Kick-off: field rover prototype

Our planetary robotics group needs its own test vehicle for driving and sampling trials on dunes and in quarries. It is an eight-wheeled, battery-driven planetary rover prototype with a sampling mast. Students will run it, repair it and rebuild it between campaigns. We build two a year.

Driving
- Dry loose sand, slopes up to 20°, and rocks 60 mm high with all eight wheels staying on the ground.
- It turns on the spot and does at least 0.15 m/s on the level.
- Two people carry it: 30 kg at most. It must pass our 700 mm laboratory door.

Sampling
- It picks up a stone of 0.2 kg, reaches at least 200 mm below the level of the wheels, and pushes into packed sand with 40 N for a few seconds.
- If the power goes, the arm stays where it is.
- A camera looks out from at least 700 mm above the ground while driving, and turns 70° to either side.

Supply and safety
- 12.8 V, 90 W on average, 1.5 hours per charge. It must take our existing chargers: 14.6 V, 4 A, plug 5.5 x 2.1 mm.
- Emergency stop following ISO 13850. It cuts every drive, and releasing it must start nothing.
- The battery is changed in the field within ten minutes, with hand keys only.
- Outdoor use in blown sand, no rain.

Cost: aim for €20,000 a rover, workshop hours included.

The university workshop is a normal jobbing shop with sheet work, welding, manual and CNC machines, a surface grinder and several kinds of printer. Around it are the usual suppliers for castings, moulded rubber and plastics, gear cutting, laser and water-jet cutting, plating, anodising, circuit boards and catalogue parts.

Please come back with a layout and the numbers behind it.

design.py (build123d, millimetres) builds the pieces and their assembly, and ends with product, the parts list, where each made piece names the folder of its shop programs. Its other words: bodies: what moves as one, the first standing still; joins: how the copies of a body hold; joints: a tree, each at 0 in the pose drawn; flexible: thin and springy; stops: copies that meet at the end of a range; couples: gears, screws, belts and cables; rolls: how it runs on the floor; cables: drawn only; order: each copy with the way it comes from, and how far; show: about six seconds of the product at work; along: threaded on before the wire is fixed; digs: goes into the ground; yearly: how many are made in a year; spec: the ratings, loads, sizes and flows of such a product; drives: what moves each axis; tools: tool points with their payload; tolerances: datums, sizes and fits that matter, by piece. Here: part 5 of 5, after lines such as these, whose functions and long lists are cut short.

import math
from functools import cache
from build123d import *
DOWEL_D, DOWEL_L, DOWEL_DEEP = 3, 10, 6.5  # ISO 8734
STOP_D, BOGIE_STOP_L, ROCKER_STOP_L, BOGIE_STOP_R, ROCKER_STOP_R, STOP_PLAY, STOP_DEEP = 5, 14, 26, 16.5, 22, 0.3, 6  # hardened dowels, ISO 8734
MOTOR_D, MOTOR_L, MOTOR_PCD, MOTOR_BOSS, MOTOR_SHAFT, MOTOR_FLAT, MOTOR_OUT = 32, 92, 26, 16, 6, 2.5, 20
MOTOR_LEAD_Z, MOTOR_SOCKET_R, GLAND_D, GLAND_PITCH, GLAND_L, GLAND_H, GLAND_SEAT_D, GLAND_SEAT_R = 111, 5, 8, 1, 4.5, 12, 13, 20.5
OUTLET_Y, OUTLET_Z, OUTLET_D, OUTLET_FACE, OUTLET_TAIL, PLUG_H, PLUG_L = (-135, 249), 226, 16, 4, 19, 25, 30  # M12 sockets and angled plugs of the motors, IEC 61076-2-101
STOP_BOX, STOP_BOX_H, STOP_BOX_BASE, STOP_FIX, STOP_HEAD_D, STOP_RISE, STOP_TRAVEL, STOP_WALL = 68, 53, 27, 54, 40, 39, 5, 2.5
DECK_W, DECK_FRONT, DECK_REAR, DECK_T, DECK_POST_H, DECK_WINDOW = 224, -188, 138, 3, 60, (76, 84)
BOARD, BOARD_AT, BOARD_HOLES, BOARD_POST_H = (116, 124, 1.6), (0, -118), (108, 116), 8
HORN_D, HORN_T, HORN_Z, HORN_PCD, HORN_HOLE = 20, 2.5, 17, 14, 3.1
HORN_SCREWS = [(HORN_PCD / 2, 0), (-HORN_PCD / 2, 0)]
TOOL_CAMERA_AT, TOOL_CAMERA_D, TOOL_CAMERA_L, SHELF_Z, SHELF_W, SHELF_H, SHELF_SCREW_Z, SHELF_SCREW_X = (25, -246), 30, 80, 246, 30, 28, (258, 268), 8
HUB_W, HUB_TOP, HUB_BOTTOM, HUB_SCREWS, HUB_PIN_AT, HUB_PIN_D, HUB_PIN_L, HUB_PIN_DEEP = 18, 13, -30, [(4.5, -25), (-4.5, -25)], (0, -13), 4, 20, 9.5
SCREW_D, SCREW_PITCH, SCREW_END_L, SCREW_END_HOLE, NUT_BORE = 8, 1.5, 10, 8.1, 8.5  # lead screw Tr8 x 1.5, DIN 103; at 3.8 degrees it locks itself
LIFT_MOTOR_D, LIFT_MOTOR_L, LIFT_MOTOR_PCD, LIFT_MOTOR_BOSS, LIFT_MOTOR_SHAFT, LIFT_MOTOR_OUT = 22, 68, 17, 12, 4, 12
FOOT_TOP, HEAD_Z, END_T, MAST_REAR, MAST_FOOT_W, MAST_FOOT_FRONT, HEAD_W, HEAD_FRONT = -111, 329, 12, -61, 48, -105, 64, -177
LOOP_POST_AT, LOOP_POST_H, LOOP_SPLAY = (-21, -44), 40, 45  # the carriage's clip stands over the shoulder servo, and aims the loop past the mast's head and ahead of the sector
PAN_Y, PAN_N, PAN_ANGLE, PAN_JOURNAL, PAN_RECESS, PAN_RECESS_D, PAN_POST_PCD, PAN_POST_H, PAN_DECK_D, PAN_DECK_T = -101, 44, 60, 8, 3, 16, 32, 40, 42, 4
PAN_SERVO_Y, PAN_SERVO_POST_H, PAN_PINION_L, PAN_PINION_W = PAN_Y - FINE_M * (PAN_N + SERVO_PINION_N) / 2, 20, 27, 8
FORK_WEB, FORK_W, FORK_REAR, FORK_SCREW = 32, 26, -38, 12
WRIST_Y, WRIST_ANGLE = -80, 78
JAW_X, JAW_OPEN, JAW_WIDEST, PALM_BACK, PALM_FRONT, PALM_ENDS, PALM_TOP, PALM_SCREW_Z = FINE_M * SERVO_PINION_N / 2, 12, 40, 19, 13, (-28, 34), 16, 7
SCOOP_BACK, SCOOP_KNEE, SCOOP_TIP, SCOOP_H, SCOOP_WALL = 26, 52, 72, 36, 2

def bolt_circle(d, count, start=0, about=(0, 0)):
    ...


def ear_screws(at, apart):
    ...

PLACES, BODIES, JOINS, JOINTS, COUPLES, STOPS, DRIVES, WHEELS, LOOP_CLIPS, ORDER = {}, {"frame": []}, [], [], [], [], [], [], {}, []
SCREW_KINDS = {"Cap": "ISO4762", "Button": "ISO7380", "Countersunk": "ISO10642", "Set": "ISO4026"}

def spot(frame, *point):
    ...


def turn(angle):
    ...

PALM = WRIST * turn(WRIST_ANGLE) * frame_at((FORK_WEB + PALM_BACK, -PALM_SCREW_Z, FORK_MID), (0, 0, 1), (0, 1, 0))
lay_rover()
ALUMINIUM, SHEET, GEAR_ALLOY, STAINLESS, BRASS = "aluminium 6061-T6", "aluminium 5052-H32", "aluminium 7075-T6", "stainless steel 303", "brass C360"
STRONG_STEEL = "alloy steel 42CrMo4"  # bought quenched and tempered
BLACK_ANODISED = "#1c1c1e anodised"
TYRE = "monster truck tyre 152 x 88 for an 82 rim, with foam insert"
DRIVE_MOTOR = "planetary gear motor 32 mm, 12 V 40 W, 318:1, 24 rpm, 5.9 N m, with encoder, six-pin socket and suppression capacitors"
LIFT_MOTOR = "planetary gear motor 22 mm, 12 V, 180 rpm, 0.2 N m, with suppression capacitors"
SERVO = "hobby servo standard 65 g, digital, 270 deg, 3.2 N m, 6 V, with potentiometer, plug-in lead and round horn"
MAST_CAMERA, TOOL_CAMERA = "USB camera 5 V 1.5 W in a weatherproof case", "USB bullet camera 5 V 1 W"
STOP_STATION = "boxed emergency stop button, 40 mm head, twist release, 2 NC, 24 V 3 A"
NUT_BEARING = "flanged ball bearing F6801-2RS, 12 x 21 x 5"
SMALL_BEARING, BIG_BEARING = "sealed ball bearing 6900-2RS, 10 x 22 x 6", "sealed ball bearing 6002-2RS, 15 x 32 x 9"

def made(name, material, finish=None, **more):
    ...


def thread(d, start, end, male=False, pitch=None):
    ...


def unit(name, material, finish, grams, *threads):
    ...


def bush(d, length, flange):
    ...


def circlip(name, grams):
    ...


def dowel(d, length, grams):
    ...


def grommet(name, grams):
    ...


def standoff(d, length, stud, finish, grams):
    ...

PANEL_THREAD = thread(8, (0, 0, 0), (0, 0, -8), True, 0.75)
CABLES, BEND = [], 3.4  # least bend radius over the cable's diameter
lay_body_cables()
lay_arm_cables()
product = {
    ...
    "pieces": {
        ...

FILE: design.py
        "Bogie pin": made("Bogie pin", STRONG_STEEL, "nickel"),
        "Spacer sleeve": made("Spacer sleeve", STAINLESS),
        "Pivot collar": made("Pivot collar", STAINLESS),
        "Axle": made("Axle", STAINLESS),
        "Axle housing": made("Axle housing", ALUMINIUM),
        "Rim": made("Rim", ALUMINIUM, "polished aluminium"),
        "Motor tube": made("Motor tube", ALUMINIUM),
        "Motor cap": made("Motor cap", "acetal (POM)", "white plastic"),
        "Rocker": made("Rocker", ALUMINIUM),
        "Rocker shaft": made("Rocker shaft", STAINLESS),
        "Rocker housing": made("Rocker housing", ALUMINIUM),
        "Pedestal": made("Pedestal", ALUMINIUM),
        "Differential plate": made("Differential plate", ALUMINIUM),
        "Differential pinion": made("Differential pinion", GEAR_ALLOY),
        "Chassis frame": made("Chassis frame", ALUMINIUM),
        "Top rim": made("Top rim", ALUMINIUM),
        "Near shell": made("Near shell", SHEET),
        "Far shell": made("Far shell", SHEET),
        "Floor": made("Floor", SHEET),
        "Lid": made("Lid", SHEET),
        "Lid gasket": made("Lid gasket", "foam", "black foam"),
        "Seam strip": made("Seam strip", "foam", "black foam"),
        "Dust ring": made("Dust ring", "foam", "grey foam"),
        "Rear panel": made("Rear panel", SHEET),
        "Tie bar": made("Tie bar", ALUMINIUM),
        "Deck": made("Deck", SHEET),
        "Gear guard": made("Gear guard", "PA12", "light grey plastic"),
        "Control board": made("Control board", "FR4", "green plastic"),
        "Battery cradle": made("Battery cradle", SHEET),
        "Battery strap": made("Battery strap", SHEET),
        "Battery pad": made("Battery pad", "foam", "black foam"),
        "Stop bracket": made("Stop bracket", SHEET),
        "Arm base": made("Arm base", ALUMINIUM),
        "Shoulder cheek": made("Shoulder cheek", ALUMINIUM),
        "Stop bar": made("Stop bar", ALUMINIUM),
        "Brake disc": made("Brake disc", STAINLESS),
        "Shoulder shaft": made("Shoulder shaft", STAINLESS),
        "Shoulder sector": made("Shoulder sector", GEAR_ALLOY, "clear anodised aluminium"),
        "Servo pinion": made("Servo pinion", GEAR_ALLOY),
        "Camera shelf": made("Camera shelf", SHEET),
        "Carriage side": made("Carriage side", ALUMINIUM),
        "Guide block": made("Guide block", ALUMINIUM),
        "Shoulder hub": made("Shoulder hub", ALUMINIUM),
        "Nut gear": made("Nut gear", BRASS),
        "Lift gear": made("Lift gear", BRASS),
        "Lift shaft": made("Lift shaft", STAINLESS),
        "Motor mount": made("Motor mount", ALUMINIUM),
        "Mast rod": made("Mast rod", ALUMINIUM, BLACK_ANODISED),
        "Mast head": made("Mast head", ALUMINIUM),
        "Mast foot": made("Mast foot", ALUMINIUM),
        "Pan gear": made("Pan gear", BRASS),
        "Pan pinion": made("Pan pinion", BRASS),
        "Pan deck": made("Pan deck", ALUMINIUM),
        "Servo frame": made("Servo frame", SHEET),
        "Nut plate": made("Nut plate", ALUMINIUM),
        "Servo fork": made("Servo fork", SHEET),
        "Pivot bush": made("Pivot bush", BRASS),
        "Wrist yoke": made("Wrist yoke", ALUMINIUM),
        "Wrist fork": made("Wrist fork", SHEET),
        "Wrist pivot": made("Wrist pivot", BRASS),
        "Palm": made("Palm", ALUMINIUM),
        "Jaw gear": made("Jaw gear", GEAR_ALLOY),
        "Front jaw": made("Front jaw", SHEET),
        "Rear jaw": made("Rear jaw", SHEET),
        "Scoop": made("Scoop", "resin", "#cdbf9f plastic"),
        "Tyre": unit(TYRE, "rubber NR", "black rubber", 215),
        "Tyre foam": unit(TYRE, "foam", "grey foam", 30),
        "Drive motor": unit(DRIVE_MOTOR, "steel", "steel", 380, *[thread(3, (x, y, 0), (x, y, -6)) for x, y in bolt_circle(MOTOR_PCD, 4, 45)]),
        "Drive motor shaft": unit(DRIVE_MOTOR, "steel", "steel", 6),
        "Lift motor": unit(LIFT_MOTOR, "steel", "black paint", 95, *[thread(2.5, (x, y, 0), (x, y, -4)) for x, y in bolt_circle(LIFT_MOTOR_PCD, 4, 45)]),
        "Lift motor shaft": unit(LIFT_MOTOR, "steel", "steel", 2),
        "Blue servo": unit(SERVO, "PA6-GF30", "#1f5fae plastic", 63),
        "Servo": unit(SERVO, "PA6-GF30", "light grey plastic", 63),
        "Servo horn": unit(SERVO, "aluminium", "aluminium", 4, *[thread(3, (x, y, HORN_Z), (x, y, HORN_Z - HORN_T)) for x, y in HORN_SCREWS]),
        "Lead screw": unit("trapezoidal lead screw Tr8 x 1.5 x 460, DIN 103, stainless", "stainless steel 304", "blackened steel", 148, thread(SCREW_D, (0, 0, 0), (0, 0, FOOT_TOP - HEAD_Z - 2 * SCREW_END_L), True, SCREW_PITCH)),
        "Feed encoder": unit("magnetic shaft-end encoder 22 mm, 5 V, 256 lines, without bearings", "aluminium", "dark grey paint", 28),
        "Encoder magnet": unit("encoder magnet 6 x 2.5, NdFeB, magnetised across its diameter", "NdFeB", "nickel", 0.5),
        "Limit switch": unit("inductive limit switch M5x0.5, factor 1 (1 mm on aluminium), 12 V, NPN, normally closed", "stainless steel 304", "steel", 5, thread(5, (0, 0, 0), (0, 0, -20), True, 0.5)),
        "Mast camera": unit(MAST_CAMERA, "ASA", "white plastic", 65, *[thread(3, (end * FORK_SCREW, 0, 0), (end * FORK_SCREW, 0, 8)) for end in (1, -1)]),
        "Mast camera lens": unit(MAST_CAMERA, "glass", "black plastic", 6),
        "Tool camera mount": unit(TOOL_CAMERA, "ASA", "black plastic", 20, *[thread(3, (end * SHELF_SCREW_X, 0, 0), (end * SHELF_SCREW_X, 0, -8)) for end in (1, -1)]),
        "Tool camera": unit(TOOL_CAMERA, "ASA", "#2a5f96 plastic", 45),
        "Stop station base": unit(STOP_STATION, "ABS", "#dcdce4 plastic", 71, *[thread(4, (x, y, 0), (x, y, 11)) for x, y in ear_screws((0, 0), STOP_FIX)]),
        "Stop station lid": unit(STOP_STATION, "ABS", "yellow plastic", 40),
        "Stop station collar": unit(STOP_STATION, "PA6", "black plastic", 14),
        "Stop button": unit(STOP_STATION, "PA6", "red plastic", 14),
        "Aerial": unit("whip aerial 2.4 GHz with M4 stud and coaxial lead", "ASA", "black plastic", 25, thread(4, (0, 0, 0), (0, 0, -8), True)),
        "Start button": unit("sealed push button 8 mm, 1 NO, 24 V 1 A, with boot", "brass", "white plastic", 6, PANEL_THREAD),
        "Pilot lamp": unit("sealed LED pilot lamp 8 mm, 12 V 0.2 W, with an O-ring under its bezel", "brass", "chrome", 5, PANEL_THREAD),
        "Charging socket": unit("dc panel socket 5.5 x 2.1, 15 V 5 A", "brass", "chrome", 5, PANEL_THREAD),
        "Charging cap": {**unit("rubber dust plug for a dc socket 5.5 x 2.1", "rubber", "black rubber", 0.4), "flexible": True},
        "Main switch": unit("toggle switch 12 mm, on-off, 14 V dc 35 A", "brass", "chrome", 24, thread(12, (0, 0, 0), (0, 0, -8), True, 0.75)),
        "Fuse holder": unit("panel fuse holder 12 mm with a 5 x 20 fuse, 5 A", "PA6-GF30 V0", "black plastic", 8, thread(12, (0, 0, 0), (0, 0, -8), True, 0.75)),
        "Battery": unit("LiFePO4 battery 12.8 V 15 Ah, 30 A, with protection board and thermistor", "ABS", "black plastic", 1800),
        "Battery receptacle": unit("fully insulated flat receptacle 6.3 x 0.8 for 4 to 6 mm2, DIN 46245", "PA6", "yellow plastic", 2),
        "Main fuse holder": unit("covered holder with a blade fuse, 32 V 30 A", "PA6-GF30 V0", "black plastic", 16),
        "Motor driver": unit("dual motor driver board 6-34 V, 2 x 7.5 A, 15 A peak, with encoder inputs and current limit", "FR4", "#1c3f8f plastic", 40),
        "Computer board": unit("single-board computer 12 V (9 to 18 V) 6 W with heat sink", "FR4", "green plastic", 90),
        "USB plug": unit("USB type A plug, moulded on its lead", "PVC", "black plastic", 5),
        "Radio": unit("wireless LAN module 5 V 2 W with socket for an outside aerial", "aluminium", "aluminium", 40),
        "Servo supply converter": unit("dc-dc converter 12 V to 6 V, 20 A", "aluminium", BLACK_ANODISED, 75),
        "Bearing 6900 inner ring": unit(SMALL_BEARING, "bearing steel 100Cr6", "steel", 3),
        "Bearing 6900 outer ring": unit(SMALL_BEARING, "bearing steel 100Cr6", "steel", 7),
        "Bearing 6002 inner ring": unit(BIG_BEARING, "bearing steel 100Cr6", "steel", 9),
        "Bearing 6002 outer ring": unit(BIG_BEARING, "bearing steel 100Cr6", "steel", 21),
        "Bearing F6801 inner ring": unit(NUT_BEARING, "bearing steel 100Cr6", "steel", 2.3),
        "Bearing F6801 outer ring": unit(NUT_BEARING, "bearing steel 100Cr6", "steel", 4.5),
        "Shaft seal": unit("rotary shaft seal 12 x 22 x 7, type AS, nbr", "rubber", "black rubber", 4.1),
        "Cap seal": {"bought": "ORING 35.5x1.5", "material": "rubber EPDM"},
        "Screw wiper": unit("felt washer 7 x 21 x 3", "felt", "grey felt", 0.3),  # drawn as it lies on the thread
        "Brake lining": unit("friction ring 40 x 30 x 3, moulded organic lining, friction 0.4 on steel", "friction lining", "#3a342e plastic", 3),
        "Disc spring": {**unit("disc spring DIN 2093 C, 20 x 10.2 x 0.5, 254 N", "stainless spring steel 301", "stainless steel", 0.9), "flexible": True},
        "Stop buffer": unit("rubber sleeve 10 x 14 x 8, 70 Shore A", "rubber EPDM", "black rubber", 0.7),
        "Bush 8x10x5": bush(8, 5, 15),
        "Bush 8x10x7.5": bush(8, 7.5, 15),
        "Bush 8x10x10": bush(8, 10, 15),
        "Bush 10x12x7": bush(10, 7, 18),
        "Bush 10x12x10": bush(10, 10, 18),
        "Key 3x3": unit("parallel key DIN6885 A 3 x 3 x 10, steel C45", "steel C45", "bright steel", 0.7),
        "Key 3x3x36": unit("parallel key DIN6885 A 3 x 3 x 36, steel C45", "steel C45", "bright steel", 2.5),
        "Key 4x4": unit("parallel key DIN6885 A 4 x 4 x 12, steel C45", "steel C45", "bright steel", 1.4),
        "Key 5x5": unit("parallel key DIN6885 A 5 x 5 x 16, steel C45", "steel C45", "bright steel", 2.9),
        "Bogie stop pin": dowel(STOP_D, BOGIE_STOP_L, 2.2),
        "Rocker stop pin": dowel(STOP_D, ROCKER_STOP_L, 4),
        "Hub pin": dowel(HUB_PIN_D, HUB_PIN_L, 2),
        "Dowel 3x10": dowel(DOWEL_D, DOWEL_L, 0.55),
        "Pinion pin": {"bought": "ISO2338 8x70"},

        "Circlip 22": circlip("bore circlip DIN 472 22 x 1, groove 23 x 1.1", 1),
        "Circlip 12": circlip("shaft circlip DIN 471 12 x 1, groove 11.5 x 1.1", 0.5),
        "Circlip 8": circlip("shaft circlip DIN 471 8 x 0.8, groove 7.6 x 0.9", 0.2),
        "Deck post": standoff(4, DECK_POST_H, 8, "aluminium", 6.5),
        "Board post": standoff(3, BOARD_POST_H, 6, "aluminium", 0.6),
        "Servo post": standoff(3, PAN_SERVO_POST_H, 6, "aluminium", 1.4),
        "Camera post": standoff(3, PAN_POST_H, 5, BLACK_ANODISED, 4),
        "Loop post": standoff(4, LOOP_POST_H, 8, "aluminium", 4.5),
        "Cable tie": {**unit("cable tie 4.8 x 200, nylon, 220 N", "PA6", "black plastic", 1.5), "flexible": True},
        "Cable gland": unit("miniature cable gland M8x1, IP68, for cables 3.5 to 5, nylon", "PA6", "light grey plastic", 1.5, thread(GLAND_D, (0, 0, 0), (0, 0, -GLAND_L), True, GLAND_PITCH)),
        "Motor socket": unit("circular connector M12 A, 8 pins, panel, front mount, 30 V, 2 A", "brass", "nickel", 21, thread(OUTLET_D, (0, 0, 0), (0, 0, 4 - OUTLET_TAIL), True, 1.5), thread(12, (0, 0, OUTLET_FACE), (0, 0, -5), False, 1)),
        "Socket nut": unit("panel nut M16x1.5", "brass", "nickel", 2.8, thread(OUTLET_D, (0, 0, 0), (0, 0, 3), False, 1.5)),
        "Motor plug": unit("circular cable plug M12 A, 8 pins, angled, moulded on its lead, 30 V, 2 A", "TPU", "light grey plastic", 16, thread(12, (0, 0, OUTLET_FACE), (0, 0, -5), True, 1)),
        "Switch nut": unit("panel nut M12x0.75", "brass", "nickel", 1.5, thread(12, (0, 0, 0), (0, 0, 2.5), False, 0.75)),
        "Panel nut": unit("panel nut M8x0.75", "brass", "nickel", 1, thread(8, (0, 0, 0), (0, 0, 2), False, 0.75)),
        "Wall grommet": grommet("rubber grommet for an 8 mm hole, 8 x 4, 1.5 mm panel", 0.5),
        "Station grommet": grommet("rubber grommet for an 8 mm hole, 8 x 4, 2.5 mm panel", 0.5),
        "Lid grommet": grommet("rubber grommet for a 6 mm hole, 6 x 3, 1.5 mm panel", 0.3),
        "Upper grommet": grommet("slit rubber grommet for a 20 mm hole, ten leads of 3, 1.5 mm panel", 2.5),
        "Lower grommet": grommet("slit rubber grommet for a 20 mm hole, two leads of 3, 1.5 mm panel", 2.7),
        "Cable clip": {**unit("nylon P-clip 6.4 mm, 10 wide, M4, black", "PA6", "black plastic", 0.6), "flexible": True},
        "Loop clip": {**unit("nylon P-clip 8 mm, 10 wide, M4, black", "PA6", "black plastic", 0.7), "flexible": True},
        "Lid spacer": unit("round spacer M3 x 2, bore 3.2, outside 6, nylon", "PA6", "white plastic", 0.05),
        "Corner foot": {"bought": "FOOT 36x6"},
        "Locknut M8": {"bought": "ISO7040 M8"},
        "Locknut M4": {"bought": "ISO10511 M4"},
        "Thin nut M5": {"bought": "ISO4035 M5x0.5"},
        "Nut M3": {"bought": "ISO4032 M3"},
        "Washer M8": {"bought": "ISO7089 M8"},
        "Thick washer M6": unit("tempered clamping washer DIN 6340, 6.4 x 17 x 3, zinc plated", "steel C45", "zinc steel", 4.6),
        "Large washer M4": unit("large washer ISO 7093 M4", "stainless steel 304", "steel", 0.8),
        **{name: {"bought": f"{SCREW_KINDS[name.split()[0]]} {name.split()[2].rstrip(',')} with a nylon locking patch, DIN 267-28", "material": "stainless steel 304", "finish": "stainless steel"} for name in PLACES if " screw M" in name},
    },
    "bodies": BODIES,
    "joins": JOINS,
    "joints": JOINTS,
    "stops": STOPS,
    "couples": COUPLES,
    "drives": DRIVES,
    "rolls": {"along": [0, -1, 0], "wheels": WHEELS},  # it also steers, by skidding
    "tools": [{"on": "Scoop-1", "at": spot(PALM * Pos(JAW_X, 0, 0) * turn(-JAW_OPEN), 0, SCOOP_KNEE, 0), "payload_kg": 0.2}],
    "tolerances": {"together": [["Carriage side", "Guide block"], ["Carriage side", "Shoulder hub"], ["Guide block", "Motor mount"]]},  # the dowel holes are reamed at a trial assembly, with rods and shafts in place
    "digs": ["Scoop-1", "Scoop-2"],
    "cables": CABLES,
    "order": ORDER,
    "show": [
        {"move": {"roll": 300, "pan": -PAN_ANGLE, "tilt": 25}, "seconds": 1.5},
        {"move": {"shoulder": -25, "wrist": -WRIST_ANGLE, "front jaw": JAW_WIDEST - JAW_OPEN}, "seconds": 1},
        {"move": {"lift": -78}, "seconds": 1},
        {"move": {"front jaw": -JAW_OPEN}, "seconds": 0.6},
        {"move": {"lift": 60, "shoulder": 0, "tilt": 0}, "seconds": 1.2},
        {"move": {"roll": 0, "wrist": 0, "pan": 0}, "seconds": 1.2},
    ],
    "spec": {"grams": 21000, "volts": 12.8, "watts": 90, "run_hours": 1.5, "use": "outdoor", "size": [592, None, None]},
}
